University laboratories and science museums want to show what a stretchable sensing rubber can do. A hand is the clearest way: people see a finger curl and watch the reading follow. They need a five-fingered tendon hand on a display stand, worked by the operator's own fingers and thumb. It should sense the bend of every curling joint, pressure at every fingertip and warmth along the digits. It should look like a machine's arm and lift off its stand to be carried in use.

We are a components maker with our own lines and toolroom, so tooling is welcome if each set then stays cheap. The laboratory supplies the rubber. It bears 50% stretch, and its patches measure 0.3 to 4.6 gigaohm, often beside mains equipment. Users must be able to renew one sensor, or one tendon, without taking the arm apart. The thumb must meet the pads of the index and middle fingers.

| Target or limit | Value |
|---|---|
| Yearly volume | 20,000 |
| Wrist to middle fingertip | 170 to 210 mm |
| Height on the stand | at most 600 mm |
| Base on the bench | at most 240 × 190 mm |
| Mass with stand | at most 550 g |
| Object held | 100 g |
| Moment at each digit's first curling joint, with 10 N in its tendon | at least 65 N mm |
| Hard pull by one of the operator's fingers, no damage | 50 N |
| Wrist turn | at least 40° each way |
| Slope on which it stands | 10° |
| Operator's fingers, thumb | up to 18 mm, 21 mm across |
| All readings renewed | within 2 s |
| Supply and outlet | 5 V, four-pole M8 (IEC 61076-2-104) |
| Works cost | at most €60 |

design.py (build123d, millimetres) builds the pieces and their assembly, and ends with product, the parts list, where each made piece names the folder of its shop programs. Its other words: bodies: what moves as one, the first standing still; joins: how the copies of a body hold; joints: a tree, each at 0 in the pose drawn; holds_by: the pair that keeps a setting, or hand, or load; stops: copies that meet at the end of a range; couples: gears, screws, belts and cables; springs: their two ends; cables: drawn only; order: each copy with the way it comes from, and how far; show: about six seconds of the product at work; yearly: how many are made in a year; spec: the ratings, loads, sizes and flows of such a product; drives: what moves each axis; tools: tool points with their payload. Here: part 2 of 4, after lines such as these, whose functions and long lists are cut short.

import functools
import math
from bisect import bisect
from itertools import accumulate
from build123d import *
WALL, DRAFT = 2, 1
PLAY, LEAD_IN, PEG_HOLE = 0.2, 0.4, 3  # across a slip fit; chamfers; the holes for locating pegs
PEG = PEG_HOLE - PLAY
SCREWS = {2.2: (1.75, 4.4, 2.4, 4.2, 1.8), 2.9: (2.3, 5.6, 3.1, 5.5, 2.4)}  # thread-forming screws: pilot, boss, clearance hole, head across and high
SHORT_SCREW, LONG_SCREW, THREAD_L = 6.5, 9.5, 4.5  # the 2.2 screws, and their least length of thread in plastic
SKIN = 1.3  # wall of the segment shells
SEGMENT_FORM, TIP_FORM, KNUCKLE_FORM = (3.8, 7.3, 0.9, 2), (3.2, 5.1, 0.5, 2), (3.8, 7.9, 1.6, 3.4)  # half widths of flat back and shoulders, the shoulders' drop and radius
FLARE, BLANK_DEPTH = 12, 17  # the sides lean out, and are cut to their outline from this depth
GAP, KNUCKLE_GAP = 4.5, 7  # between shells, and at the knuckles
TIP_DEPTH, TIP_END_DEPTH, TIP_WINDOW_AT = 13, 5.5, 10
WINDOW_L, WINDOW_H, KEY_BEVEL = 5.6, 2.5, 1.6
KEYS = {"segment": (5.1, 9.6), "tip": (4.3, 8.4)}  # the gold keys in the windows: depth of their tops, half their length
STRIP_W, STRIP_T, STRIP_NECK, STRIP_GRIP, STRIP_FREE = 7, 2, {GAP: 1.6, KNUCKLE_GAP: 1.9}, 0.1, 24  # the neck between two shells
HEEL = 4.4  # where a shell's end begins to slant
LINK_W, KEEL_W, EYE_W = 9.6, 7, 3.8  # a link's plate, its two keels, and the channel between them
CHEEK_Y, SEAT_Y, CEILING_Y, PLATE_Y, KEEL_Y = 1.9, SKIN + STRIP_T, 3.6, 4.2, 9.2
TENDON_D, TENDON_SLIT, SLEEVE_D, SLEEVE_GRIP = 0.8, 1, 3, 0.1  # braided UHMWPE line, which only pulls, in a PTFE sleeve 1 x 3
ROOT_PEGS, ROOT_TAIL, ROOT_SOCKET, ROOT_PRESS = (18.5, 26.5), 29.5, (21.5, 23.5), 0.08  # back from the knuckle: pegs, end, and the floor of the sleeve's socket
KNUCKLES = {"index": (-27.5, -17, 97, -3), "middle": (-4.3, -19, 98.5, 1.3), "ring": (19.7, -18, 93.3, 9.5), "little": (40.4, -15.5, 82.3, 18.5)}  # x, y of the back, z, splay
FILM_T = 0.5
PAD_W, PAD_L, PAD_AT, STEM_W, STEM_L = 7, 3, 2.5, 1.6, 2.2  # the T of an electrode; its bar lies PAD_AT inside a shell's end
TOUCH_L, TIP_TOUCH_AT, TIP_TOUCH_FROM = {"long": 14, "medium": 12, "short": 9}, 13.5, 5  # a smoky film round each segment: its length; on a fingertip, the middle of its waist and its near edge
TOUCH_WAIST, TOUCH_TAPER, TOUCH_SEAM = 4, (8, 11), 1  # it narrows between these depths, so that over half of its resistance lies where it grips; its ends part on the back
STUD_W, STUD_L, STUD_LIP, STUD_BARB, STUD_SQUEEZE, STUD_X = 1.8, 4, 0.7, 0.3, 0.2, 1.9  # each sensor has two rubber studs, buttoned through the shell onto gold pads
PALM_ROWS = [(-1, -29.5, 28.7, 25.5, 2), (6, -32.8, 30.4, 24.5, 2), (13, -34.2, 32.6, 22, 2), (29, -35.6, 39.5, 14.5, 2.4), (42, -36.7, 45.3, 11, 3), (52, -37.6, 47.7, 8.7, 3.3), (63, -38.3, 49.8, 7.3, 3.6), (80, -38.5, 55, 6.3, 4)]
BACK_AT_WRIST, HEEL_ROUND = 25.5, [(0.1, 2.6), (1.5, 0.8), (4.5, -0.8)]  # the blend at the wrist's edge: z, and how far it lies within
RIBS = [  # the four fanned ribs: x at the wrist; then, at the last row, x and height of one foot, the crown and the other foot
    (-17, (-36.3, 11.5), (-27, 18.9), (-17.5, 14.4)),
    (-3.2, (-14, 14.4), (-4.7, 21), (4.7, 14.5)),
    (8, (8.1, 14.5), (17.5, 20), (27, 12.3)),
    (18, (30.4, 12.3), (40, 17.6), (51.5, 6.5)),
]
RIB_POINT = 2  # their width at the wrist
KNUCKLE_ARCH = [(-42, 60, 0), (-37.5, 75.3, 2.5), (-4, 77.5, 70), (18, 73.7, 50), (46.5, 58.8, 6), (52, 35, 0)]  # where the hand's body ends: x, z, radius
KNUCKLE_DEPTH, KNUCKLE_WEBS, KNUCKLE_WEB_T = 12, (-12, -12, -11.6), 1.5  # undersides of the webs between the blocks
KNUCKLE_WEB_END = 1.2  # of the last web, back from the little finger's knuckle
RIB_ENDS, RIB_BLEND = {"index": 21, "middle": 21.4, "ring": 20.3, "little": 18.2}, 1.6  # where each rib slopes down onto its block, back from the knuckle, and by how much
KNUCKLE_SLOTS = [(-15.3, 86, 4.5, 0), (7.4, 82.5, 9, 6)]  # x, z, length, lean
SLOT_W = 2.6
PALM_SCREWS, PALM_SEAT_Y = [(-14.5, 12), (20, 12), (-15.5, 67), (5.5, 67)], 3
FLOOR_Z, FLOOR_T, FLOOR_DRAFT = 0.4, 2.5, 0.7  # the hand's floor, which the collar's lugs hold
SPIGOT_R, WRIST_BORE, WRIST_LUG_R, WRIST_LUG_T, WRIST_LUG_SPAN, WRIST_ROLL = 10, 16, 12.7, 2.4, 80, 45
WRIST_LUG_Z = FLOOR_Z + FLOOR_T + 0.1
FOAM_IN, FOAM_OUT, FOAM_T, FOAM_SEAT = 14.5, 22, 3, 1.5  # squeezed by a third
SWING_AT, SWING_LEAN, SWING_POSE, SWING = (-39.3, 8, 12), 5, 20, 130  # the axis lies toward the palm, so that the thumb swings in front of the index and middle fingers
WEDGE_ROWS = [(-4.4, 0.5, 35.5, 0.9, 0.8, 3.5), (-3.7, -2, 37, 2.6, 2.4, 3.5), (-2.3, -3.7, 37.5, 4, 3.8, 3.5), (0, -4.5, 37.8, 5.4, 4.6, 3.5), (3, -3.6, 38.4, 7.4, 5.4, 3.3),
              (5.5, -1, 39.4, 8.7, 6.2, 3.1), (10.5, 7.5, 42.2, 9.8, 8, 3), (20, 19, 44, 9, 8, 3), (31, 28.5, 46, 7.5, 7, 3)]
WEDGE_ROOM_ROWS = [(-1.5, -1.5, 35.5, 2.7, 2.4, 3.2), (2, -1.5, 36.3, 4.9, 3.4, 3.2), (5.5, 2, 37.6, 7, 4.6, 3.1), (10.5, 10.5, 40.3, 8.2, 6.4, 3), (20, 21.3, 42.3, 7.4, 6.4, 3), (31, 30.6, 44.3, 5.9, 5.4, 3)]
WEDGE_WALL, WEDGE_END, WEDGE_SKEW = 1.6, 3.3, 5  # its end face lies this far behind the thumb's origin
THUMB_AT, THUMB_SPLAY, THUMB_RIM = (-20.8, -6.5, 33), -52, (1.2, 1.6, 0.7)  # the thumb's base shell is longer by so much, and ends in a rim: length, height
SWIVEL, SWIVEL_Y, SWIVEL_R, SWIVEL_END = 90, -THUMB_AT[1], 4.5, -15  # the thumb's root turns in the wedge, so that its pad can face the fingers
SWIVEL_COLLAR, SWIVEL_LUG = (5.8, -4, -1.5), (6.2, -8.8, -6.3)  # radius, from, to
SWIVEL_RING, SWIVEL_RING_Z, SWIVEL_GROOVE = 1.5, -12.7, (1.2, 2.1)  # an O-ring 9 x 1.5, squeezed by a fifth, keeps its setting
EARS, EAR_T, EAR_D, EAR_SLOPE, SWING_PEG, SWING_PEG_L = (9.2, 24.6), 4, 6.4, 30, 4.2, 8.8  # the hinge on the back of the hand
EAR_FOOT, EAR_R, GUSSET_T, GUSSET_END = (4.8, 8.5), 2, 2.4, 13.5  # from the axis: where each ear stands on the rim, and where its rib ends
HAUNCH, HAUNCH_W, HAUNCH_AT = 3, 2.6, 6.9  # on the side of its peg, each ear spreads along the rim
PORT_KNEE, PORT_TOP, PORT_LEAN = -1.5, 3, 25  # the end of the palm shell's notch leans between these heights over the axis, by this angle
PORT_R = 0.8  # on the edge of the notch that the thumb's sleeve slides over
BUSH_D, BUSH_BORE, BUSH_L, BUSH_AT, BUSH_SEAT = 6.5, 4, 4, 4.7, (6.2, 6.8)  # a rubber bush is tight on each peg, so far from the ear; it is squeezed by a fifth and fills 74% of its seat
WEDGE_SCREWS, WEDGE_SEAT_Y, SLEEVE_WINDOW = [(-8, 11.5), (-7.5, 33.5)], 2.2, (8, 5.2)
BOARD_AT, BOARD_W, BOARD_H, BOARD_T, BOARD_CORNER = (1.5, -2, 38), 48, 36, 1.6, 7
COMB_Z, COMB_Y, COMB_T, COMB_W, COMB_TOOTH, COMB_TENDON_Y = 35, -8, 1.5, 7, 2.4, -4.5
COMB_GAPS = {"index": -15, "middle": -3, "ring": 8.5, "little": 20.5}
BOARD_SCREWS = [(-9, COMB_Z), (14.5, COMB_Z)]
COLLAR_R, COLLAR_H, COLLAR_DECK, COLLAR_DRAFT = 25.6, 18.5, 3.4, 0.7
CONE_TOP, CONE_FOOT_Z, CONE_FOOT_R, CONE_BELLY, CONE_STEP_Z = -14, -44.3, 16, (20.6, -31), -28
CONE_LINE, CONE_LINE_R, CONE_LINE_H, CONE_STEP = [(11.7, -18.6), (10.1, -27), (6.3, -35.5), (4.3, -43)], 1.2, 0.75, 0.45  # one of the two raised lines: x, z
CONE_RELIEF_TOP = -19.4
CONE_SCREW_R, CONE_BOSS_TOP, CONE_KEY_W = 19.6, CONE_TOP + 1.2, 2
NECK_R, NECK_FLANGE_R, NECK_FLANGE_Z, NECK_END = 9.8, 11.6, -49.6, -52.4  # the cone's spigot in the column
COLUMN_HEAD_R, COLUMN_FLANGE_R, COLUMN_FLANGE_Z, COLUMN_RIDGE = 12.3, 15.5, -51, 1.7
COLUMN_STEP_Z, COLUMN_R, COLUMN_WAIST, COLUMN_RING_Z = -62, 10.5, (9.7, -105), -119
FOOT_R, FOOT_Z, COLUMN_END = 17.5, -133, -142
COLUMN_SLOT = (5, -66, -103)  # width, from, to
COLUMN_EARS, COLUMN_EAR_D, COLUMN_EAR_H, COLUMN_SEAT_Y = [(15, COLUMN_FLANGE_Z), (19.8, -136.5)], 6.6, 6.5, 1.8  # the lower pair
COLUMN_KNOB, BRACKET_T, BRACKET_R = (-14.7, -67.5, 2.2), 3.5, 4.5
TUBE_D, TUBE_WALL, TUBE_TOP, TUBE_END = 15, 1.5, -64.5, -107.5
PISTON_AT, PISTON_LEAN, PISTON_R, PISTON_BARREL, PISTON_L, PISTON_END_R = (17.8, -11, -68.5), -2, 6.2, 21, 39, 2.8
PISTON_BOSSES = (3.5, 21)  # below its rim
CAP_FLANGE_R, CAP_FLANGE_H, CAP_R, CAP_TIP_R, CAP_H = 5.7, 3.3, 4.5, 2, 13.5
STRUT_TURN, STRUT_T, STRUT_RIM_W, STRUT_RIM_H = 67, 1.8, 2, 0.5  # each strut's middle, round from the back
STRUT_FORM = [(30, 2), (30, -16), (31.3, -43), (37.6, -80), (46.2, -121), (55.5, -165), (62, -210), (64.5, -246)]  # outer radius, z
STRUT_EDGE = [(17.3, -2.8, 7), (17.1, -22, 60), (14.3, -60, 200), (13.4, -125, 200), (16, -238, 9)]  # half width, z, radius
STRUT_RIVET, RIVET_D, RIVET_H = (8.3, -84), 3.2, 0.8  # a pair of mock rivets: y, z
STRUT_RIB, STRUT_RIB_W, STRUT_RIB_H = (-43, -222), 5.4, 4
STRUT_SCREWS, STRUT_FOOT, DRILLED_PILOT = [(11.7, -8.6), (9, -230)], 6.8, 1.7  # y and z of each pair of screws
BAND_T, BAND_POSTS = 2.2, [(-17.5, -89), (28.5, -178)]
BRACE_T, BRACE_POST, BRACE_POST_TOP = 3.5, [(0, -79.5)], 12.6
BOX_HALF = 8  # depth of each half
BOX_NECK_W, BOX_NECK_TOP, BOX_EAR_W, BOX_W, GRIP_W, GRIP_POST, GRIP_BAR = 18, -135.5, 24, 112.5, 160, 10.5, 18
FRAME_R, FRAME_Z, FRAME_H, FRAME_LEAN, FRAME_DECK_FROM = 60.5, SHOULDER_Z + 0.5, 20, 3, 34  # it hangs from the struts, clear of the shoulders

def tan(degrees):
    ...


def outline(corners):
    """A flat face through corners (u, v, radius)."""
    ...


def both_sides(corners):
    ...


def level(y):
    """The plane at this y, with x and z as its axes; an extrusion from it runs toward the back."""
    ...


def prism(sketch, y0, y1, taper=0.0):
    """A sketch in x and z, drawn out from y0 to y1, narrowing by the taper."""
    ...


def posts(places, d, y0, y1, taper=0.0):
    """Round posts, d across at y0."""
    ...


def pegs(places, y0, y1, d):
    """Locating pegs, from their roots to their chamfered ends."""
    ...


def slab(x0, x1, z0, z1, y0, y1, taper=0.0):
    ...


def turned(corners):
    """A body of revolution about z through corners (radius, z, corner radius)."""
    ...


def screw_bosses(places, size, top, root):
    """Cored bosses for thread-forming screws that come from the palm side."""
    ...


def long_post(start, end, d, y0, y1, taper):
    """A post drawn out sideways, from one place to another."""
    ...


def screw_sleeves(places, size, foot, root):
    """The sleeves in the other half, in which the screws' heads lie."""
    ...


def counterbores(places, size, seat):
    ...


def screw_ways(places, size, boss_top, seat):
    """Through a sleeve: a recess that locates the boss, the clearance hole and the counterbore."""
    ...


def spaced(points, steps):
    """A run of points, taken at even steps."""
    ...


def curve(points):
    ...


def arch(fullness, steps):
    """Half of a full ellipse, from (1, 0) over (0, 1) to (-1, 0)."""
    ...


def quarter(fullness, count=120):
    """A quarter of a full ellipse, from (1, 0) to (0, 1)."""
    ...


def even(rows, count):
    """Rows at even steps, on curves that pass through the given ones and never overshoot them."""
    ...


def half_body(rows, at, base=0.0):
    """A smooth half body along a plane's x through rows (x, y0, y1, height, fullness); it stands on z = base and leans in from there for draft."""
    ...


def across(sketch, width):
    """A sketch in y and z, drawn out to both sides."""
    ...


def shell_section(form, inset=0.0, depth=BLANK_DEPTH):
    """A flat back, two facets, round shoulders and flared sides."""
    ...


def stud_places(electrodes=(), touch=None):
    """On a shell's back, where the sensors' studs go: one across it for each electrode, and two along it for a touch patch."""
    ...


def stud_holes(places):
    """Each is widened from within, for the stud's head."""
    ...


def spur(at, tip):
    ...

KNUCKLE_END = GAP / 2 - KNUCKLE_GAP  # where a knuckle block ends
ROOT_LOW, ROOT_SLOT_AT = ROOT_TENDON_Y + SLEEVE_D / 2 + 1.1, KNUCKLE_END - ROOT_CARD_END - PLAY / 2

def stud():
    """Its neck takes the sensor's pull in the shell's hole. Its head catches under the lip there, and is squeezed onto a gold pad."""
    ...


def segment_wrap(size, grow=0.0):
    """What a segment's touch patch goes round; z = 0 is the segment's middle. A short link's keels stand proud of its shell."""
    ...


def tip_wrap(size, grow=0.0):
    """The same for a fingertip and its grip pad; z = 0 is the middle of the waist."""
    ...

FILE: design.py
def band_windows(kind):
    """The ends of a key stand through a band, and keep it from sliding along the digit."""
    top, at, half = KEYS[kind][0], TIP_WINDOW_AT - TIP_TOUCH_AT if kind == "tip" else 0, (WINDOW_L + PLAY) / 2
    return slab(-30, 30, at - half, at + half, top - PLAY / 2, top + WINDOW_H + PLAY / 2)


def touch_patch(outside, inside, kind, z0, z1):
    """A band of semiconducting rubber, with a stud at each end. The current runs from one stud round the gripping side to the other."""
    (wide, narrow), waist = TOUCH_TAPER, TOUCH_WAIST / 2
    side = [(-1, z0, 0), (wide, z0, 0), (narrow, -waist, 0), (BLANK_DEPTH, -waist, 0), (BLANK_DEPTH, waist, 0), (narrow, waist, 0), (wide, z1, 0), (-1, z1, 0)]
    with BuildPart() as band:
        add(outside)
        add(inside, mode=Mode.SUBTRACT)
        add(across(outline(side), 30), mode=Mode.INTERSECT)
        add([slab(-TOUCH_SEAM / 2, TOUCH_SEAM / 2, z0 - 1, z1 + 1, -1, 1), band_windows(kind)], mode=Mode.SUBTRACT)
        add([where * stud() for where in stud_places(touch=0)])
    return band.part


def make_touch_patch(size):
    """Its waist spans the shell's open side like a drum's skin, with air behind it, and takes the warmth of what is held."""
    return touch_patch(segment_wrap(size, FILM_T), segment_wrap(size), "segment", -TOUCH_L[size] / 2, TOUCH_L[size] / 2)


def make_tip_patch(size):
    """Its waist lies on the grip pad, so the fingertip's whole pressure passes through it."""
    return touch_patch(tip_wrap(size, FILM_T), tip_wrap(size), "tip", TIP_TOUCH_FROM - TIP_TOUCH_AT, STUD_L / 2 + 0.8)


# ---------------------------------------------------------------- hand
FINGERS = list(KNUCKLES)
HINGE_LINE = Pos(SWING_AT) * Rot(0, -SWING_LEAN, 0)  # z along the thumb's swing axis
WEDGE = HINGE_LINE * Rot(0, 0, -SWING_POSE)
THUMB_IN_WEDGE = Pos(THUMB_AT) * Rot(0, THUMB_SPLAY, 0)
ROOT_OF = {"thumb": WEDGE * THUMB_IN_WEDGE, **{name: Pos(x, y, z) * Rot(0, splay, 0) for name, (x, y, z, splay) in KNUCKLES.items()}}


def spot(frame, x, y, z):
    return (frame * Pos(x, y, z)).position


def palm_rows(inset):
    """The hand's rows, or those of a surface so far inside it."""
    rows = even(PALM_ROWS, 14)
    slope = lambda k, i: (rows[min(k + 1, 13)][i] - rows[max(k - 1, 0)][i]) / (rows[min(k + 1, 13)][0] - rows[max(k - 1, 0)][0])
    return [(r[0], *(r[i] + way * inset * math.hypot(1, slope(k, i)) for i, way in ((1, 1), (2, -1), (3, -1))), r[4]) for k, r in enumerate(rows)]


def flutes(inset):
    """The back's section at the first row and at the last, as matching runs of points (x, height): its two sides, and between them ribs and valleys in turn."""
    first, last = palm_rows(inset)[0], palm_rows(inset)[-1]
    middle, half, steps = (first[1] + first[2]) / 2, (first[2] - first[1]) / 2, [k / 120 for k in range(121)]

    def oval(x0, x1):
        a, b = (math.acos(max(-1, min(1, (x - middle) / half))) for x in (x0, x1))
        return [(middle + half * math.cos(a + (b - a) * t), (BACK_AT_WRIST - inset) * math.sin(a + (b - a) * t)) for t in steps]

    def flank(crown, foot):  # from a crown down to a valley
        return [(crown[0] + (foot[0] - crown[0]) * t, crown[1] - 2 * (crown[1] - foot[1]) * (1 - math.sqrt(1 - 0.75 * t ** 2.6))) for t in steps]

    def side(foot, x):  # from the parting up to a rib
        return [(foot[0] + (x - foot[0]) * u * (1 - 0.15 * v), foot[1] * v) for u, v in quarter(2)]

    ribs = [(x, (left[0] + 0.6 * inset, left[1] - inset), (crown[0], crown[1] - inset), (right[0] - 0.6 * inset, right[1] - inset)) for x, left, crown, right in RIBS]
    low, high = [oval(first[1], ribs[0][0] - RIB_POINT / 2)], [side(ribs[0][1], last[1])]
    for (x, left, crown, right), after in zip(ribs, [*ribs[1:], None]):
        low.append(oval(x - RIB_POINT / 2, x) + oval(x, x + RIB_POINT / 2)[1:])
        high.append(flank(crown, left)[::-1] + flank(crown, right)[1:])
        low.append(oval(x + RIB_POINT / 2, after[0] - RIB_POINT / 2 if after else first[2]))
        high.append([(right[0] + (after[1][0] - right[0]) * t, right[1]) for t in steps] if after else side(right, last[2])[::-1])
    return low, high


@functools.cache
def back_loft(inset):
    """The ribbed back: each rib swells straight from the wrist to its knuckle, and the two sides follow the rows."""
    rows, (low, high), sections = palm_rows(inset), flutes(inset), []
    for z, x0, x1, _, _ in rows:
        w = (z - rows[0][0]) / (rows[-1][0] - rows[0][0])
        runs = [[Vector(a[0] + w * (b[0] - a[0]), -a[1] - w * (b[1] - a[1]), z) for a, b in zip(p, q)] for p, q in zip(low, high)]
        left, right = Vector(x0 - runs[0][0].X, inset / 2, 0), Vector(x1 - runs[-1][-1].X, inset / 2, 0)
        runs[0] = [p + left * math.cos(k / 120 * math.pi / 2) ** 2 for k, p in enumerate(runs[0])]
        runs[-1] = [p + right * math.sin(k / 120 * math.pi / 2) ** 2 for k, p in enumerate(runs[-1])]
        curves = [curve(spaced(run, steps)) for run, steps in zip(runs, (6, 8, 2, 8, 2, 8, 2, 8, 6))]
        sections.append(Wire([*curves, Edge.make_line(runs[-1][-1], runs[0][0])]))
    return Solid.make_loft(sections)


def knuckle_arch(inset):
    with BuildSketch() as plan:
        add(outline([(-60, -20, 0), *KNUCKLE_ARCH, (60, -20, 0)]))
        if inset:
            offset(amount=-inset)
    return plan.sketch


def hand_ends(side, inset):
    """What lies between the wrist's floor and the arch of the knuckles, drafted for the half on that side."""
    floor, slope = FLOOR_Z + FLOOR_T * inset / WALL, tan(FLOOR_DRAFT)
    with BuildPart() as between:
        add(prism(knuckle_arch(inset), -2 * side, 30 * side, DRAFT))
        split(bisect_by=Plane((0, 0, floor), z_dir=(0, -side * slope, 1)), keep=Keep.TOP)
    return between.part


@functools.cache
def heel_round():
    """What the blend takes off the wrist's edge."""
    first, second = palm_rows(0)[:2]
    with BuildPart() as edge:
        add(slab(-60, 60, HEEL_ROUND[0][0], HEEL_ROUND[-1][0], -40, 40))
        for z, inset in HEEL_ROUND:
            x0, x1 = (a + (b - a) * (z - first[0]) / (second[0] - first[0]) for a, b in zip(first[1:3], second[1:3]))
            with BuildSketch(Plane(((x0 + x1) / 2, 0, z))):
                Ellipse((x1 - x0) / 2 - inset, BACK_AT_WRIST - inset)
        loft(mode=Mode.SUBTRACT)
    return edge.part


@functools.cache
def hand_body(side, inset=0.0):
    """The outside of the back (side -1) or of the palm shell (1); with an inset, the room within, which reaches past the parting."""
    along_z = Plane((0, 0, 0), x_dir=(0, 0, 1), z_dir=(0, 1, 0))
    with BuildPart() as body:
        add(back_loft(inset) if side < 0 else half_body(palm_rows(inset), along_z, -inset / 2))
        add(hand_ends(side, inset), mode=Mode.INTERSECT)
        if not inset:
            add(heel_round(), mode=Mode.SUBTRACT)
    return body.part


def knuckle_body(finger, inset=0.0):
    """A knuckle block's outside or its channel, in the hand's frame."""
    with BuildPart() as body:
        extrude(Pos(0, 0, -27 - inset) * shell_section(KNUCKLE_FORM, inset, 23), 24 + 2 * inset, dir=(0, 0, 1))
    return ROOT_OF[finger] * body.part


def knuckle_web(k, past=False):
    """The plan of the web between two neighbouring knuckle blocks, or that plan carried past their ends."""
    a, b = (ROOT_OF[finger] for finger in FINGERS[k:k + 2])
    edge = [spot(b, -1, 0, -5.5), spot(b, -8, 0, -5.5), spot(a, 8, 0, -5.5), spot(a, 1, 0, -5.5)]
    if FINGERS[k + 1] == "little":  # here it runs on to the arch of the other blocks
        edge[1:2] = [spot(b, -8.7, 0, -5.5), spot(b, -8.7, 0, -KNUCKLE_WEB_END)]
    corners = [spot(a, 1, 0, -26), spot(b, -1, 0, -26), *([spot(b, -1, 0, 1), spot(a, 1, 0, 1)] if past else edge)]
    return outline([(p.X, p.Z, 0) for p in corners])


def rib_end(finger):
    """The slope from a rib down onto its knuckle block."""
    crown, shoulder, drop, radius = KNUCKLE_FORM
    section, end = shell_section((crown - 0.2, shoulder - 0.5, drop, radius), depth=6), -RIB_ENDS[finger]
    with BuildPart() as slope:
        loft([Pos(0, y, z) * section for y, z in ((-RIB_BLEND, end - 3), (-RIB_BLEND, end - 0.3), (0.2, end + RIB_BLEND))], ruled=True)
    return ROOT_OF[finger] * slope.part


def knuckle_shade():
    """All that lies in and under the knuckle blocks and their webs."""
    with BuildPart() as shade:
        add([knuckle_body(finger) for finger in FINGERS])
        add([prism(knuckle_web(k), under - KNUCKLE_WEB_T, 5) for k, under in enumerate(KNUCKLE_WEBS)])
    return shade.part


def knuckle_blocks():
    end, heel = KNUCKLE_END, HEEL + KNUCKLE_GAP - GAP
    with BuildPart() as side:  # slanted like the shells' ends
        with BuildSketch(Plane.YZ):
            add(outline([(-1, -30, 0), (-1, end + tan(DRAFT), 0), (heel, end - heel * tan(DRAFT), 3), (KNUCKLE_DEPTH, end - 0.2 - KNUCKLE_DEPTH + heel, 4), (KNUCKLE_DEPTH, -30, 0)]))
        extrude(amount=15, both=True)
    blocks = [knuckle_body(finger) & (ROOT_OF[finger] * side.part) for finger in FINGERS]
    with BuildPart() as row:
        add(blocks)
        add([rib_end(finger) for finger in FINGERS])
        for k, under in enumerate(KNUCKLE_WEBS):
            add(prism(knuckle_web(k), under - KNUCKLE_WEB_T, under))
            add(prism(knuckle_web(k, past=True), under, 5, -8), mode=Mode.SUBTRACT)
        add([knuckle_body(finger, SKIN) for finger in FINGERS], mode=Mode.SUBTRACT)
        with BuildSketch(level(KNUCKLE_WEBS[0] + 1)):
            for x, z, length, lean in KNUCKLE_SLOTS:
                with Locations((x, z)):
                    RectangleRounded(SLOT_W, length, 0.8, rotation=-lean)
        extrude(amount=KNUCKLE_WEB_T + 2, mode=Mode.SUBTRACT)
    return row.part


def root_seat():
    """The flat on which a finger's root lies."""
    return slab(-STRIP_W / 2 + 0.5, STRIP_W / 2 - 0.5, -ROOT_TAIL, 2 - ROOT_PEGS[0], SKIN, -9, -DRAFT)


def root_way():
    """The slot through which it enters."""
    return [slab(-half, half, -ROOT_TAIL - 0.2, -3.2, y, 23, -DRAFT) for half, y in ((STRIP_W / 2 + 0.1, SKIN), (LINK_W / 2 + 0.1, CHEEK_Y - 0.05))]


def root_pegs():
    return pegs([(0, -z) for z in ROOT_PEGS], SKIN - 0.3, PLATE_Y, PEG_HOLE + ROOT_PRESS)


def root_rails(finger):
    """From the palm shell, two rails that keep a finger's root on its pegs."""
    return [ROOT_OF[finger] * slab(way * (KEEL_W / 2 - 1.5), way * (KEEL_W / 2 - 0.3), 0.5 - ROOT_TAIL, -0.8 - RIB_ENDS[finger], ROOT_LOW + 0.05, 32, -0.6) for way in (-1, 1)]


def wrist_bore():
    return turned([(0, -2), (SPIGOT_R + 0.15, -2), (SPIGOT_R + 0.15, FLOOR_Z + FLOOR_T + WRIST_LUG_T + 1), (0, FLOOR_Z + FLOOR_T + WRIST_LUG_T + 1)])


def wrist_stop(side):
    """The rib on the floor that the collar's lugs meet at both ends of the roll."""
    spread, top = tan(90 - WRIST_ROLL - WRIST_LUG_SPAN / 2), FLOOR_Z + FLOOR_T + WRIST_LUG_T
    with BuildPart() as rib:
        with BuildSketch(Plane.XY.offset(FLOOR_Z + 1)):
            Polygon(*both_sides([(8 * spread, 8 * side), (28 * spread, 28 * side)]), align=None)
        extrude(amount=top + 1, dir=(0, 0, 1))
        split(bisect_by=Plane((0, 8 * side, top - 0.3), z_dir=(0, -side * tan(DRAFT), 1)), keep=Keep.BOTTOM)
    return rib.part


def make_hand_back():
    """It carries all five digits and the board, so that every sleeve and plug is reached with the palm shell off."""
    with BuildPart() as room:
        add(hand_body(-1, WALL))
        add(screw_bosses(PALM_SCREWS, 2.9, 1.2, -27), mode=Mode.SUBTRACT)
        add(screw_bosses(BOARD_SCREWS, 2.2, COMB_Y, -27), mode=Mode.SUBTRACT)
        add([ROOT_OF[finger] * root_seat() for finger in FINGERS], mode=Mode.SUBTRACT)
        add(ear_gussets(), mode=Mode.SUBTRACT)
        add(wrist_stop(-1), mode=Mode.SUBTRACT)
    with BuildPart() as back:
        add(hand_body(-1))
        add(knuckle_shade() - prism(knuckle_arch(0.7), 2, -25, -DRAFT), mode=Mode.SUBTRACT)  # under the blocks the end wall leans the other way, for the core
        add(knuckle_blocks())
        add(room.part, mode=Mode.SUBTRACT)
        add(screw_bosses(PALM_SCREWS, 2.9, 1.2, 0))  # their ends locate the palm shell
        add(wrist_bore(), mode=Mode.SUBTRACT)
        for way in root_way():
            add([ROOT_OF[finger] * way for finger in FINGERS], mode=Mode.SUBTRACT)
        add([ROOT_OF[finger] * root_pegs() for finger in FINGERS])
        add([ROOT_OF[finger] * spur(KNUCKLE_END, 0) for finger in FINGERS])
        add(stud_holes([ROOT_OF[finger] * Pos(0, 0, KNUCKLE_END - PAD_AT) for finger in FINGERS]), mode=Mode.SUBTRACT)
        add(swing_pegs())
    return back.part


def ear_side(foot, toe):
    """An ear seen along the swing axis: a hub, and an arm that slopes down from it and spreads onto the rim, between these distances."""
    rim, half = -SWING_AT[1], EAR_D / 2 / math.cos(math.radians(EAR_SLOPE))
    knee = foot - 1
    with BuildSketch() as side:
        add(outline([(0, 0, 0), (-EAR_D / 4, EAR_D / 4 * tan(EAR_SLOPE) - half, 0), (knee, -half - knee * tan(EAR_SLOPE), EAR_R), (foot, rim, 0),
                     (toe, rim, 0), (toe - 0.2, half - (toe - 0.2) * tan(EAR_SLOPE), 1), (EAR_D / 4, half - EAR_D / 4 * tan(EAR_SLOPE), 0)]))
        Circle(EAR_D / 2)
    return side.sketch


def ear_plate(z, thick, toe):
    """What an ear or its rib is cut from: it stands on the rim, and thins for draft."""
    return slab(-EAR_D, toe, z - thick / 2, z + thick / 2, -SWING_AT[1], EAR_D, 0.6)


def swing_pegs():
    """Two ears on the hand's edge, with the pegs that the thumb base turns on. Their flanks are the swing's stops."""
    with BuildPart() as ears:
        for face, way in zip(EARS, (-1, 1)):
            tip, middle = face + way * SWING_PEG_L, face - way * EAR_T / 2
            for toe, thick in ((EAR_FOOT[1], EAR_T), (GUSSET_END, GUSSET_T)):
                side = extrude(Pos(0, 0, middle) * ear_side(EAR_FOOT[0], toe), EAR_T, dir=(0, 0, 1), both=True, mode=Mode.PRIVATE)
                add(side & ear_plate(middle, thick, toe + 1))
            add(Pos(HAUNCH_AT, -SWING_AT[1], face) * across(outline([(0, -way * 0.5, 0), (0, way * HAUNCH, 0), (HAUNCH + 0.5, -way * 0.5, 0)]), HAUNCH_W))
            add(turned([(0, middle), (SWING_PEG / 2, middle), (SWING_PEG / 2, tip - way * 0.5), (SWING_PEG / 2 - 0.5, tip), (0, tip)]))
    return HINGE_LINE * ears.part


def thumb_port():
    """The notch in the palm shell round the ears; the thumb's sleeve and ribbon pass between them. Its end is square to the domed wall."""
    rim, half = -SWING_AT[1], (EARS[1] - EARS[0]) / 2 + PLAY
    side = [(PORT_TOP, half), (rim + HAUNCH, half + 0.3), (rim - 1, half + HAUNCH + 1.3)]
    with BuildPart() as port:
        add(Pos(GUSSET_END / 2, 0, sum(EARS) / 2) * across(outline([(y, way * z, 0) for way in (1, -1) for y, z in side[::way]]), GUSSET_END))
        split(bisect_by=Plane((GUSSET_END, PORT_KNEE, 0), z_dir=(1, tan(PORT_LEAN), 0)), keep=Keep.BOTTOM)
    return HINGE_LINE * port.part


def ear_gussets():
    """Under each ear, a post on the wall and a rib that carry its torque into the back of the hand."""
    rim, rib = -SWING_AT[1], ((EAR_T + GUSSET_T) / 2, (EAR_T - GUSSET_T) / 2)
    return [HINGE_LINE * slab(EAR_FOOT[0], end, *(face - way * z for z in sides), rim + 1, rim - 25, -0.6)
            for face, way in zip(EARS, (-1, 1)) for end, sides in ((EAR_FOOT[1], (EAR_T, -HAUNCH - PLAY)), (GUSSET_END, rib))]


def make_palm_shell():
    rails = [rail for finger in FINGERS for rail in root_rails(finger)]
    below = slab(-60, 60, 0, 90, 0, -30)
    with BuildPart() as room:
        add(hand_body(1, WALL))
        add(screw_sleeves(PALM_SCREWS, 2.9, 0, 28), mode=Mode.SUBTRACT)
        add(rails, mode=Mode.SUBTRACT)
        add(wrist_stop(1), mode=Mode.SUBTRACT)
    with BuildPart() as palm:
        add(hand_body(1))
        add(room.part, mode=Mode.SUBTRACT)
        add([rail & below for rail in rails])
        add(screw_ways(PALM_SCREWS, 2.9, 1.2, PALM_SEAT_Y), mode=Mode.SUBTRACT)
        add(wrist_bore(), mode=Mode.SUBTRACT)
        add(thumb_port(), mode=Mode.SUBTRACT)
        port_end = HINGE_LINE * Pos(GUSSET_END, PORT_KNEE, sum(EARS) / 2)
        fillet(palm.edges().sort_by_distance(port_end.position)[0], PORT_R)
    return palm.part


def wedge_loft(side, rows, inset):
    """A half body through rows, which ends so far inside the thumb base's end face."""
    slope = -side * tan(2)
    end = Plane((0, -THUMB_AT[1], -WEDGE_END - inset * math.hypot(1, slope)), z_dir=(tan(WEDGE_SKEW), -slope, 1))
    with BuildPart() as body:
        add(half_body(even(rows, 16), Plane((0, 0, 0), x_dir=(-1, 0, 0), z_dir=(0, 1, 0)), -side * inset / 3))
        split(bisect_by=Plane(THUMB_IN_WEDGE * end.location), keep=Keep.BOTTOM)
    return body.part


@functools.cache
def wedge_body(side, inset=0.0):
    """The outside of the thumb base's back (side -1) or palm half (1); with an inset, the room within."""
    return wedge_loft(side, [(r, z0, z1, -back if side < 0 else palm, full) for r, z0, z1, back, palm, full in (WEDGE_ROOM_ROWS if inset else WEDGE_ROWS)], inset)


def swing_bearings(side):
    """The blocks that close round the pegs."""
    return [slab(-4, 3.5, face + way * 0.15, face + way * (SWING_PEG_L + 0.2), -side * 2, side * 9, -DRAFT) for face, way in zip(EARS, (-1, 1))]

def swing_seat():
    """The room of pegs, bushes and ears."""
    def end(face, way):
        (near, far), bore, seat = (face + way * (BUSH_AT + end * BUSH_SEAT[1] / 2) for end in (-1, 1)), (SWING_PEG + PLAY) / 2, BUSH_SEAT[0] / 2
        return [(EAR_D / 2 + 0.2, face + way * 0.15), (bore, face + way * 0.15), (bore, near), (seat, near), (seat, far), (bore, far), (bore, face + way * (SWING_PEG_L + 1)), (0, face + way * (SWING_PEG_L + 1))]
    return turned(end(EARS[0], -1)[::-1] + end(EARS[1], 1))


def swing_sector(back, z0, z1):
    """All that an ear's arm sweeps, as the thumb base sees it, from so far behind the arm's middle."""
    first, last = (Rot(0, 0, turn - EAR_SLOPE) for turn in (0, SWING))
    corners = [spot(first, -0.5, -back, 0), spot(first, 12, -back, 0), Vector(12, 12), spot(last, 12, EAR_D / 2, 0), spot(last, -0.5, EAR_D / 2, 0)]
    with BuildPart() as sector:
        extrude(Pos(0, 0, z0) * outline([(p.X, p.Y, 0) for p in corners]), z1 - z0, dir=(0, 0, 1))
    return sector.part


def swing_opening():
    """A slot for each ear, whose ends are the stops. Between them sleeve and ribbon pass, and a window in the palm half eases their bend."""
    low, high = EARS[0] + EAR_T, EARS[1] - EAR_T
    with BuildPart() as opening:
        add(swing_sector(0, low, high))
        add([swing_sector(EAR_D / 2, z - PLAY, z + EAR_T + PLAY) for z in (EARS[0], high)])
        add(slab(-SLEEVE_WINDOW[0], 0, high - SLEEVE_WINDOW[1], high, 0.5, 12, -DRAFT))
    return opening.part


def swivel_bearings(side):
    """Two ribs that close round the thumb's journal, and between them the rib that its lug meets."""
    near, far = SWIVEL_Y - 2 * side, SWIVEL_Y + 11 * side
    ribs = [(-14, 14, SWIVEL_LUG[2] + PLAY, 0), (-14, 8.5, SWIVEL_END + PLAY, 2 * SWIVEL_RING_Z - SWIVEL_END - PLAY), (0.1, 1.5, SWIVEL_RING_Z, SWIVEL_COLLAR[1])]
    return [THUMB_IN_WEDGE * slab(*rib, near, far, -0.6) for rib in ribs]


def swivel_seat():
    """The room of the journal, its collar and its O-ring, and the half turn that its lug sweeps."""
    bore, (collar, face, _), (lug, l0, l1) = SWIVEL_R + 0.05, SWIVEL_COLLAR, SWIVEL_LUG
    groove, near, far = SWIVEL_R + SWIVEL_GROOVE[0], SWIVEL_RING_Z + SWIVEL_GROOVE[1] / 2, SWIVEL_RING_Z - SWIVEL_GROOVE[1] / 2
    with BuildPart() as seat:
        add(turned([(0, SWIVEL_END - 1), (bore, SWIVEL_END - 1), (bore, far), (groove, far), (groove, near), (bore, near), (bore, face - 0.1), (collar + PLAY, face - 0.1), (collar + PLAY, 1), (0, 1)]))
        with Locations((0, 0, l0 - PLAY)):
            Cylinder(lug + PLAY, l1 - l0 + PLAY + 0.1, arc_size=180, rotation=(0, 0, 90), align=None)
    return THUMB_IN_WEDGE * Pos(0, SWIVEL_Y, 0) * seat.part


def make_thumb_back():
    with BuildPart() as room:
        add(wedge_body(-1, WEDGE_WALL))
        add(swing_bearings(-1), mode=Mode.SUBTRACT)
        add(swivel_bearings(-1), mode=Mode.SUBTRACT)
        add(posts(WEDGE_SCREWS, SCREWS[2.2][1], 0.8, -11, -0.7), mode=Mode.SUBTRACT)
    with BuildPart() as half:
        add(wedge_body(-1))
        add(room.part, mode=Mode.SUBTRACT)
        add(posts(WEDGE_SCREWS, SCREWS[2.2][1], 0.8, 0, -0.7))
        add(posts(WEDGE_SCREWS, SCREWS[2.2][0], 0.8, -6, 0.6), mode=Mode.SUBTRACT)
        add(swing_seat(), mode=Mode.SUBTRACT)
        add(swing_opening(), mode=Mode.SUBTRACT)
        add(swivel_seat(), mode=Mode.SUBTRACT)
    return half.part


def make_thumb_palm():
    with BuildPart() as room:
        add(wedge_body(1, WEDGE_WALL))
        add(swing_bearings(1), mode=Mode.SUBTRACT)
        add(swivel_bearings(1), mode=Mode.SUBTRACT)
        add(screw_sleeves(WEDGE_SCREWS, 2.2, 0, 11), mode=Mode.SUBTRACT)
    with BuildPart() as half:
        add(wedge_body(1))
        add(room.part, mode=Mode.SUBTRACT)
        add(screw_ways(WEDGE_SCREWS, 2.2, 0.8, WEDGE_SEAT_Y), mode=Mode.SUBTRACT)
        add(swing_seat(), mode=Mode.SUBTRACT)
        add(swing_opening(), mode=Mode.SUBTRACT)
        add(swivel_seat(), mode=Mode.SUBTRACT)
    return half.part


def make_swing_bush():
    with BuildPart() as bush:
        with BuildSketch():
            Circle(BUSH_D / 2)
            Circle(BUSH_BORE / 2, mode=Mode.SUBTRACT)
        extrude(amount=BUSH_L / 2, both=True)
    return bush.part


def make_comb():
    """The four fingers' sleeves slide freely between its teeth. It also carries the board."""
    gaps, clear = sorted(COMB_GAPS.values()), (COMB_TOOTH + SLEEVE_D + PLAY) / 2
    ends = gaps[0] - 5, gaps[-1] + 5
    with BuildPart() as comb:
        with BuildSketch(level(COMB_Y)):
            with Locations((sum(ends) / 2, COMB_Z)):
                RectangleRounded(ends[1] - ends[0], COMB_W, 2)
        extrude(amount=-COMB_T)
        with BuildSketch(level(COMB_Y + COMB_T)):
            with Locations((gaps[0] - clear, COMB_Z), (gaps[-1] + clear, COMB_Z)):
                Circle(COMB_TOOTH / 2)
            for left, right in zip(gaps, gaps[1:]):
                with Locations(((left + right) / 2, COMB_Z)):
                    SlotCenterToCenter(right - left - 2 * clear, COMB_TOOTH)
        extrude(amount=COMB_Y + COMB_T - BOARD_AT[1] + 0.1, taper=DRAFT)
        add(posts(BOARD_SCREWS, SCREWS[2.2][1] + 0.6, COMB_Y + COMB_T, BOARD_AT[1], DRAFT))
        add(posts(BOARD_SCREWS, SCREWS[2.2][2], COMB_Y, 0, -0.6), mode=Mode.SUBTRACT)
    return comb.part


BOARD = Pos(BOARD_AT) * Rot(-90, 0, 0)  # its parts face the palm shell
BOARD_EDGE = both_sides([(BOARD_W / 2, -BOARD_H / 2), (BOARD_W / 2, BOARD_H / 2 - BOARD_CORNER), (BOARD_W / 2 - BOARD_CORNER, BOARD_H / 2)])
BOARD_HOLES = [(x - BOARD_AT[0], BOARD_AT[2] - z) for x, z in BOARD_SCREWS]


def make_board():
    with BuildPart() as board:
        with BuildSketch():
            Polygon(*BOARD_EDGE, align=None)
            with Locations(*BOARD_HOLES):
                Circle(SCREWS[2.2][2] / 2, mode=Mode.SUBTRACT)
        extrude(amount=BOARD_T)
    return board.part


def make_friction_ring():
    with BuildPart() as ring:
        with BuildSketch():
            Circle(FOAM_OUT)
            Circle(FOAM_IN, mode=Mode.SUBTRACT)
        extrude(amount=FOAM_T)
    return ring.part


# ---------------------------------------------------------------- forearm
STRUTS = [Rot(0, 0, STRUT_TURN - 90), Rot(0, 0, 270 - STRUT_TURN)]  # x of each points outward
UPRIGHT = Rot(90, 0, 0)  # turns y into z
CONE_SCREWS, CONE_SEAT = [(0, way * CONE_SCREW_R) for way in (-1, 1)], CONE_BOSS_TOP + SHORT_SCREW - THREAD_L
BRACKET_SEAT = THREAD_L - SHORT_SCREW  # y at which a boss stands in its recess in a bracket


def collar_radius(z):
    return COLLAR_R - (z + COLLAR_H) * tan(COLLAR_DRAFT)


def rounds(places, d, start, end, taper=0.0):
    """In a strut's frame, rounds along x at these places (y, z)."""
    with BuildPart() as row:
        with BuildSketch(Plane.YZ.offset(start)):
            with Locations(*places):
                Circle(d / 2)
        extrude(amount=end - start, taper=taper)
    return row.part


def strut_radius(z):
    """The outer radius of the struts at this height."""
    return Edge.make_spline([Vector(r, 0, h) for r, h in STRUT_FORM]).intersect(Plane.XY.offset(z))[0].X


def strut_screws(end):
    """At a strut's upper end (0) or its lower (1): the places of its two screws, and x of their sunk seats."""
    y, z = STRUT_SCREWS[end]
    return [(-y, z), (y, z)], round(math.sqrt(strut_radius(z) ** 2 - (y + SCREWS[2.2][3] / 2) ** 2) - 0.9, 1)


def strut_ribs(end, foot, top):
    """The ribs in the collar or the rear frame that take the struts' screws."""
    places, seat = strut_screws(end)
    with BuildPart() as ribs:
        with BuildSketch(Plane.XY.offset(foot)):
            with Locations(*[(seat - LONG_SCREW - 0.3, y) for y, _ in places]):
                Rectangle(LONG_SCREW, SCREWS[2.2][1] - 0.1, align=(Align.MIN, Align.CENTER))
        extrude(amount=top - foot, taper=-0.6)
    return [turn * ribs.part for turn in STRUTS]


def strut_holes(end):
    """What is drilled there, from outside: place, diameter, x of mouth and of end. A locating peg stands between the screws."""
    places, seat = strut_screws(end)
    return [*((place, DRILLED_PILOT, seat, seat - LONG_SCREW - 2) for place in places), ((0, places[0][1]), PEG_HOLE, seat + 1, seat - 7)]


def strut_drillings(end):
    return [turn * rounds([place], d, start, stop) for turn in STRUTS for place, d, start, stop in strut_holes(end)]


def sectors(inner, outer, span, z0, z1, taper=0.0):
    """Two opposite sectors of a ring, about x."""
    with BuildPart() as pair:
        with BuildSketch(Plane.XY.offset(z0)):
            Circle(outer)
            Circle(inner, mode=Mode.SUBTRACT)
            for way in (-1, 1):
                Polygon((0, 0), (-way * 40 * tan(90 - span / 2), way * 40), (way * 40 * tan(90 - span / 2), way * 40), align=None, mode=Mode.SUBTRACT)
        extrude(amount=z1 - z0, taper=taper)
    return pair.part


def collar_room(inset=WALL):
    top = -COLLAR_DECK * inset / WALL
    return turned([(0, -COLLAR_H - 1), (collar_radius(-COLLAR_H - 1) - inset, -COLLAR_H - 1), (collar_radius(top) - inset, top, 1), (0, top)])


def collar_windows():
    """Under each lug, the core rises through the deck."""
    return sectors(SPIGOT_R - 0.1, WRIST_LUG_R + 0.3, WRIST_LUG_SPAN + 3, WRIST_LUG_Z, -COLLAR_DECK - 0.1, -0.7)


def collar_bore():
    top, r = WRIST_LUG_Z + WRIST_LUG_T, WRIST_BORE / 2
    return turned([(0, -COLLAR_DECK - 1), (r + 0.15, -COLLAR_DECK - 1), (r, top - 0.8), (r + 0.8, top), (0, top)])


def cone_posts(d, z0, z1):
    """Two posts along z at the collar's screws, each tied to the wall behind it."""
    return [UPRIGHT * long_post(place, (0, place[1] * 1.4), d, z0, z1, -0.7) for place in CONE_SCREWS]


def collar_moulding():
    """The cone's rim stops on its ribs, and two screws under the friction ring hold it there."""
    under = WRIST_LUG_Z
    with BuildPart() as room:
        add(collar_room())
        add(strut_ribs(0, CONE_TOP, 0) + cone_posts(SCREWS[2.2][3] + 2.8, CONE_TOP, 0), mode=Mode.SUBTRACT)
    with BuildPart() as collar:
        add(turned([(0, -COLLAR_H), (COLLAR_R, -COLLAR_H), (collar_radius(0), 0, 0.6), (FOAM_OUT + 0.5, 0), (FOAM_OUT + 0.4, -FOAM_SEAT), (FOAM_IN - 0.2, -FOAM_SEAT), (FOAM_IN - 0.3, 0),
                    (SPIGOT_R, 0), (SPIGOT_R - 0.07, under + WRIST_LUG_T), (0, under + WRIST_LUG_T)]))
        add(sectors(SPIGOT_R - 1, WRIST_LUG_R, WRIST_LUG_SPAN, under, under + WRIST_LUG_T))
        add(room.part, mode=Mode.SUBTRACT)
        add(UPRIGHT * screw_ways(CONE_SCREWS, 2.2, CONE_BOSS_TOP, CONE_SEAT), mode=Mode.SUBTRACT)
        add(collar_windows(), mode=Mode.SUBTRACT)
        add(collar_bore(), mode=Mode.SUBTRACT)
    return collar.part


def make_collar():
    with BuildPart() as collar:
        add(collar_moulding())
        add(strut_drillings(0), mode=Mode.SUBTRACT)
    return collar.part


def cone_rim(z):
    return collar_radius(z) - WALL - 0.15


def cone_body(grow=0.0):
    """The cone's flank, from its foot to the collar's rim, so far proud."""
    rim = cone_rim(-COLLAR_H)
    with BuildPart() as body:
        with BuildSketch(Plane.XZ):
            with BuildLine():
                flank = ThreePointArc((CONE_FOOT_R + grow, CONE_FOOT_Z), (CONE_BELLY[0] + grow, CONE_BELLY[1]), (rim + grow, -COLLAR_H))
                Polyline(flank @ 1, (0, -COLLAR_H), (0, CONE_FOOT_Z), flank @ 0)
            make_face()
        revolve(axis=Axis.Z)
    return body.part


def cone_line(way):
    """One of the two beads that run down the cone's back."""
    flank = Edge.make_three_point_arc((CONE_FOOT_R, 0, CONE_FOOT_Z), (CONE_BELLY[0], 0, CONE_BELLY[1]), (cone_rim(-COLLAR_H), 0, -COLLAR_H))
    radii = [flank.intersect(Plane.XY.offset(z))[0].X + CONE_LINE_H - CONE_LINE_R for _, z in CONE_LINE]
    with BuildPart() as bead:
        with BuildLine():
            path = Spline(*[(way * x, -math.sqrt(r * r - x * x), z) for (x, z), r in zip(CONE_LINE, radii)])
        with BuildSketch(Plane(path @ 0, z_dir=path % 0)):
            Circle(CONE_LINE_R)
        sweep(path=path)
        split(bisect_by=Plane.XY.offset(CONE_RELIEF_TOP), keep=Keep.BOTTOM)
    return bead.part


def cone_room():
    rim, bore = collar_radius(-COLLAR_H) - 2 * WALL, NECK_R - WALL
    return turned([(0, NECK_END), (bore, NECK_END), (bore + 0.2, CONE_FOOT_Z + 1.5, 1.5), (CONE_FOOT_R - 1.4, CONE_FOOT_Z + 2.2, 1), (CONE_BELLY[0] - 1.8, CONE_BELLY[1], 40), (rim, -COLLAR_H), (rim + 0.1, CONE_TOP), (0, CONE_TOP)])


def neck_key(play=0.0):
    """Two lugs on the cone's spigot, which carry the wrist's torque into the column."""
    return slab(-NECK_R - 1.2 - play, NECK_R + 1.2 + play, NECK_FLANGE_Z - 1, NECK_FLANGE_Z + 3.5 + play, -CONE_KEY_W / 2 - play, CONE_KEY_W / 2 + play)


def cone_pilots():
    return UPRIGHT * posts(CONE_SCREWS, SCREWS[2.2][0], CONE_BOSS_TOP, CONE_BOSS_TOP - 14, 0.6)


def make_cone():
    rim, fall = cone_rim(-COLLAR_H), 0.5
    belt = turned([(0, CONE_STEP_Z + fall), (COLLAR_R, CONE_STEP_Z), (COLLAR_R, -COLLAR_H - fall), (0, -COLLAR_H)])  # the step runs all round
    reliefs = [cone_body(CONE_STEP) & belt, cone_line(-1), cone_line(1)]
    room = cone_room() - cone_posts(SCREWS[2.2][1], CONE_TOP, CONE_FOOT_Z)
    with BuildPart() as cone:
        add(cone_body())
        add(turned([(0, -COLLAR_H), (rim, -COLLAR_H), (cone_rim(CONE_TOP - 0.5), CONE_TOP - 0.5), (rim - 0.5, CONE_TOP), (0, CONE_TOP)]))
        add(turned([(0, CONE_FOOT_Z), (CONE_FOOT_R, CONE_FOOT_Z), (NECK_R, CONE_FOOT_Z - fall), (NECK_R, NECK_FLANGE_Z), (NECK_FLANGE_R, NECK_FLANGE_Z - fall), (NECK_FLANGE_R, NECK_END + fall), (NECK_R, NECK_END), (0, NECK_END)]))
        add(neck_key())
        for relief in reliefs:
            add(relief)
        add(room, mode=Mode.SUBTRACT)
        add(UPRIGHT * posts(CONE_SCREWS, SCREWS[2.2][1] - 0.1, CONE_BOSS_TOP, CONE_TOP))  # these ends clock the collar
        add(cone_pilots(), mode=Mode.SUBTRACT)
    return cone.part


def column_room():
    """It closes round the cone's spigot, holds the guide tube between two rings, and closes under the ears of the slide box."""
    tube, fall, floor = TUBE_D / 2, 0.5, BOX_NECK_TOP - 3
    return neck_key(0.1) + turned([(0, CONE_FOOT_Z + 1), (NECK_R, CONE_FOOT_Z + 1), (NECK_R, NECK_FLANGE_Z + 0.1), (NECK_FLANGE_R + 0.2, NECK_FLANGE_Z - fall + 0.1), (NECK_FLANGE_R + 0.2, NECK_END + fall - 0.1),
                   (NECK_R + 0.3, NECK_END - 0.1), (NECK_R + 0.3, COLUMN_STEP_Z + 2.5), (tube - TUBE_WALL, COLUMN_STEP_Z - 0.5), (tube - TUBE_WALL, TUBE_TOP + 0.7), (tube + 0.15, TUBE_TOP + 0.4), (tube + 0.15, TUBE_TOP - 2),
                   (COLUMN_R - WALL, TUBE_TOP - 3), (tube + 0.3, COLUMN_WAIST[1] + 2), (tube + 0.15, COLUMN_WAIST[1]), (tube + 0.15, TUBE_END - 0.1), (tube - TUBE_WALL + 0.3, TUBE_END - 0.4), (tube - TUBE_WALL + 0.3, TUBE_END - 1.5),
                   (COLUMN_WAIST[0] - 1, TUBE_END - 4), (FOOT_R - 6.7, COLUMN_RING_Z - 1), (FOOT_R - WALL, FOOT_Z - 0.6), (FOOT_R - WALL, floor + 0.3), (0, floor - 1)])


def column_brackets():
    """On the front half: the ears that carry the piston on one side, the knob and the band's seat on the other."""
    x, _, z = PISTON_AT
    with BuildSketch() as plan:
        for drop, reach, high in zip(PISTON_BOSSES, (x + 3.5, x + 9), (3.5, 4.5)):
            with Locations(((reach + 7) / 2, z - drop - 1.3 * (high > 4) + 1.2 * (high < 4))):
                RectangleRounded(reach - 7, high, 1)
        with Locations(*bracket_screws()):
            Circle(BRACKET_R)
        with Locations((BAND_POSTS[0][0] / 2 - 3.5, BAND_POSTS[0][1])):
            Rectangle(-BAND_POSTS[0][0] - 7, 5)
        with Locations(COLUMN_KNOB[:2]):
            Circle(COLUMN_KNOB[2])
        with Locations((COLUMN_KNOB[0] + 0.3, COLUMN_KNOB[1] + 1)):
            Rectangle(7, 4.5, align=(Align.MIN, Align.MAX))
    return prism(plan.sketch, 0, -BRACKET_T, 0.6)


def bracket_screws():
    """The piston's two and the band's one; the last two also hold the brace."""
    x, _, z = PISTON_AT
    return [*((x - drop * math.sin(math.radians(PISTON_LEAN)), z - drop * math.cos(math.radians(PISTON_LEAN))) for drop in PISTON_BOSSES), BAND_POSTS[0]]


def column_ears():
    return [(way * x, z) for x, z in COLUMN_EARS for way in (-1, 1)]


def column_body():
    ridge, waist = COLUMN_RIDGE, COLUMN_WAIST
    top, low = COLUMN_FLANGE_Z + 2 * ridge, COLUMN_FLANGE_Z - 2 * ridge
    return turned([(0, CONE_FOOT_Z - 1.4), (COLUMN_HEAD_R, CONE_FOOT_Z - 0.4), (COLUMN_HEAD_R, top + 0.3), (COLUMN_FLANGE_R, top - 0.3, 1.2), (COLUMN_FLANGE_R, COLUMN_FLANGE_Z + 0.5, 0.8), (COLUMN_FLANGE_R - 0.9, COLUMN_FLANGE_Z),
                   (COLUMN_FLANGE_R, COLUMN_FLANGE_Z - 0.5, 0.8), (COLUMN_FLANGE_R, low + 0.3, 1.2), (COLUMN_HEAD_R, low - 0.3), (COLUMN_HEAD_R, COLUMN_STEP_Z + 0.3), (COLUMN_R, COLUMN_STEP_Z - 0.3), (COLUMN_R, -80), (*waist, 40),
                   (FOOT_R - 5.3, COLUMN_RING_Z + 0.3), (FOOT_R - 4.2, COLUMN_RING_Z), (FOOT_R, FOOT_Z, 6), (FOOT_R, COLUMN_END + 1.3, 1), (0, COLUMN_END)])


def column_slot():
    width, top, end = COLUMN_SLOT
    with BuildSketch() as plan:
        with Locations((0, (top + end) / 2)):
            SlotOverall(top - end, width, rotation=90)
    return plan.sketch


def column_mouth(side):
    """The opening in the foot, round the neck of the slide box."""
    return slab(-BOX_NECK_W / 2, BOX_NECK_W / 2, COLUMN_END - 1, BOX_NECK_TOP, 0, side * BOX_HALF, DRAFT)


def column_half(side):
    with BuildPart() as half:
        add(column_body())
        split(bisect_by=Plane.XZ, keep=Keep.TOP if side < 0 else Keep.BOTTOM)
        add(posts(column_ears(), COLUMN_EAR_D, 0, side * (COLUMN_EAR_H if side < 0 else 3), DRAFT))
    return half.part


def make_column_front():
    width, top, end = COLUMN_SLOT
    with BuildSketch() as ribs:
        with Locations(*[(way * (width / 2 + 1.5), (top + end) / 2) for way in (-1, 1)]):
            SlotOverall(top - end - 3, 1.4, rotation=90)
    with BuildPart() as front:
        add(column_half(-1))
        add(prism(ribs.sketch, -COLUMN_R + 2.5, -COLUMN_R + 0.1, 2))
        add(column_brackets())
        add(column_room(), mode=Mode.SUBTRACT)
        add(column_mouth(-1), mode=Mode.SUBTRACT)
        add(prism(column_slot(), -5, -15, -2), mode=Mode.SUBTRACT)
        add(posts(column_ears(), SCREWS[2.2][0], 0, 1.2 - COLUMN_EAR_H), mode=Mode.SUBTRACT)
        add(posts(bracket_screws(), SCREWS[2.2][2], 0, -BRACKET_T), mode=Mode.SUBTRACT)
        add(posts(bracket_screws(), SCREWS[2.2][1] + PLAY, BRACKET_SEAT, -BRACKET_T, -3), mode=Mode.SUBTRACT)
    return front.part


def make_column_rear():
    with BuildPart() as rear:
        add(column_half(1))
        add(posts(BRACE_POST, SCREWS[2.2][1], BRACE_POST_TOP, 6, -0.7))
        add(column_room(), mode=Mode.SUBTRACT)
        add(column_mouth(1), mode=Mode.SUBTRACT)
        add(posts(column_ears(), SCREWS[2.2][2], 0, 3), mode=Mode.SUBTRACT)
        add(column_counterbores(), mode=Mode.SUBTRACT)
        add(posts(BRACE_POST, SCREWS[2.2][0], BRACE_POST_TOP, 6), mode=Mode.SUBTRACT)
    return rear.part


def column_counterbores():
    return counterbores(column_ears(), 2.2, COLUMN_SEAT_Y)


def make_guide_tube():
    """The gold tube in the column's slot; tendons and cable run through it."""
    with BuildPart() as tube:
        with BuildSketch():
            Circle(TUBE_D / 2)
            Circle(TUBE_D / 2 - TUBE_WALL, mode=Mode.SUBTRACT)
        extrude(amount=TUBE_TOP - TUBE_END)
    return tube.part


def piston_room():
    bore = PISTON_R - 1.7
    return turned([(0, 0), (bore, 0), (bore - 0.25, -PISTON_BARREL + 0.5), (PISTON_END_R - 1.4, -PISTON_L + 2), (0, -PISTON_L + 2)])


def make_piston():
    """A mock cylinder; its rim is at z = 0."""
    with BuildPart() as piston:
        add(turned([(0, 0), (PISTON_R, 0, 0.5), (PISTON_R, -PISTON_BARREL, 0.8), (PISTON_R - 0.6, -PISTON_BARREL - 0.9), (PISTON_END_R, -PISTON_L + 0.3, 1.2), (0, -PISTON_L)]))
        seats, top = [(0, -drop) for drop in PISTON_BOSSES], BRACKET_SEAT - PISTON_AT[1]
        add(posts(seats, SCREWS[2.2][1], top, 4, -0.7))
        add(posts(seats, SCREWS[2.2][0], top, 3), mode=Mode.SUBTRACT)
        add(piston_room(), mode=Mode.SUBTRACT)
    return piston.part


def cap_room():
    return turned([(0, -4), (PISTON_R - 3, -4), (PISTON_R - 3.2, CAP_FLANGE_H), (CAP_TIP_R - 1.1, CAP_H - 1.8), (0, CAP_H - 1.8)])


def make_piston_cap():
    plug = PISTON_R - 1.7 - 0.08  # play for the solvent cement
    with BuildPart() as cap:
        add(turned([(0, -3), (plug - 0.4, -3), (plug - 0.03, -2.6), (plug, 0), (CAP_FLANGE_R, 0), (CAP_FLANGE_R - 0.1, CAP_FLANGE_H, 1), (CAP_R, CAP_FLANGE_H), (CAP_TIP_R, CAP_H, 1.2), (0, CAP_H)]))
        add(cap_room(), mode=Mode.SUBTRACT)
    return cap.part


def strut_body(grow):
    """All that lies within the struts' outer face, so far proud."""
    with BuildPart() as body:
        with BuildSketch(Plane.XZ):
            with BuildLine():
                flank = Spline(*[(r + grow, z) for r, z in STRUT_FORM])
                Polyline(flank @ 1, (0, STRUT_FORM[-1][1]), (0, STRUT_FORM[0][1]), flank @ 0)
            make_face()
        revolve(axis=Axis.Z, revolution_arc=180)
    return Rot(0, 0, -90) * body.part


def strut_plan(inset):
    with BuildPart() as body:
        with BuildSketch(Plane.YZ.offset(15)):
            add(outline(both_sides(STRUT_EDGE)))
            if inset:
                offset(amount=-inset)
        extrude(amount=60)
    return body.part


def strut_rib(inset):
    """The bead along a strut or, with an inset, the groove that cores it out."""
    top, end = STRUT_RIB[0] - inset * 1.3, STRUT_RIB[1] + inset * 1.3
    steps = [(top, 0.35), (top - 1, 0.7), (top - 3.5, 0.95), *[(top + (end - top) * k / 12, 1) for k in range(1, 12)], (end + 3.5, 0.95), (end + 1, 0.7), (end, 0.35)]
    sections = []
    for z, full in steps:
        foot, half, crest = strut_radius(z) - 1 - 2 * inset, (STRUT_RIB_W / 2 - inset) * full, strut_radius(z) + (STRUT_RIB_H - inset) * full
        points = [Vector(foot + (crest - foot) * v, half * u * (1.1 - 0.2 * v), z) for u, v in arch(2.8, 5)]
        sections.append(Wire([curve(points), Edge.make_line(points[-1], points[0])]))
    return Solid.make_loft(sections, ruled=True)


def frame_body(inset=0.0):
    top = FRAME_Z + FRAME_H - inset
    return turned([(0, FRAME_Z - inset), (FRAME_R - inset * (1 - tan(FRAME_LEAN)), FRAME_Z - inset), (FRAME_R - inset - (top - FRAME_Z) * tan(FRAME_LEAN), top, 0 if inset else 2.5), (0, top)])


def strut_counterbores():
    return [rounds(places, SCREWS[2.2][3] + 0.4, seat, seat + 8, -DRAFT) for places, seat in map(strut_screws, (0, 1))]


def strut_rivets():
    y, z = STRUT_RIVET
    r, ball = strut_radius(z), (RIVET_D ** 2 / 4 + RIVET_H ** 2) / (2 * RIVET_H)
    with BuildPart() as pair:
        with Locations(*[Rot(0, 0, way * math.degrees(math.asin(y / r))) * Pos(r + RIVET_H - ball, 0, z) for way in (-1, 1)]):
            Sphere(ball)
    return pair.part


def make_strut():
    field, ends = strut_plan(STRUT_RIM_W) - strut_body(0), [strut_screws(0), strut_screws(1)]
    with BuildPart() as feet:
        add([rounds(places, STRUT_FOOT, seat - 8, seat + 3, -DRAFT) for places, seat in ends])
        add(strut_body(-STRUT_T / 3), mode=Mode.INTERSECT)
        add([turned([(0, 0), (collar_radius(0), 0), (COLLAR_R, -COLLAR_H), (0, -COLLAR_H)]), frame_body()], mode=Mode.SUBTRACT)
        for (_, z), ring in zip(STRUT_SCREWS, (COLLAR_R, FRAME_R - 0.5)):  # a locating peg at each end
            add(rounds([(0, z)], PEG - 0.1, ring - WALL, strut_radius(z) - 1, -0.6))
            add(rounds([(0, z)], PEG - 0.1, ring - WALL, ring - WALL - LEAD_IN, 30))
    with BuildPart() as strut:
        add(strut_body(STRUT_RIM_H))
        add(strut_plan(0), mode=Mode.INTERSECT)
        add(field, mode=Mode.SUBTRACT)
        add(strut_rib(0))
        add(strut_rivets())
        add(strut_body(-STRUT_T), mode=Mode.SUBTRACT)
        add(strut_rib(1.6), mode=Mode.SUBTRACT)
        add(feet.part)
        add(strut_counterbores(), mode=Mode.SUBTRACT)
        add([rounds(places, SCREWS[2.2][2], seat, seat - 8) for places, seat in ends], mode=Mode.SUBTRACT)
    return strut.part


def plate_cone(cone, grow):
    """The cone that a gold plate lies on; its seam is turned away from the plate."""
    y, (r0, z0), (r1, z1) = cone
    return Pos(0, y, 0) * turned([(0, z0), (r0 + grow, z0), (r1 + grow, z1), (0, z1)])


def gold_plate(cone, edge, side, thick):
    """A curved plate on the back (side -1) or the palm side (1)."""
    with BuildPart() as plate:
        add(plate_cone(cone, 0))
        add(prism(outline(edge), cone[0], side * 60), mode=Mode.INTERSECT)
        add(plate_cone(cone, -thick), mode=Mode.SUBTRACT)
    return plate.part
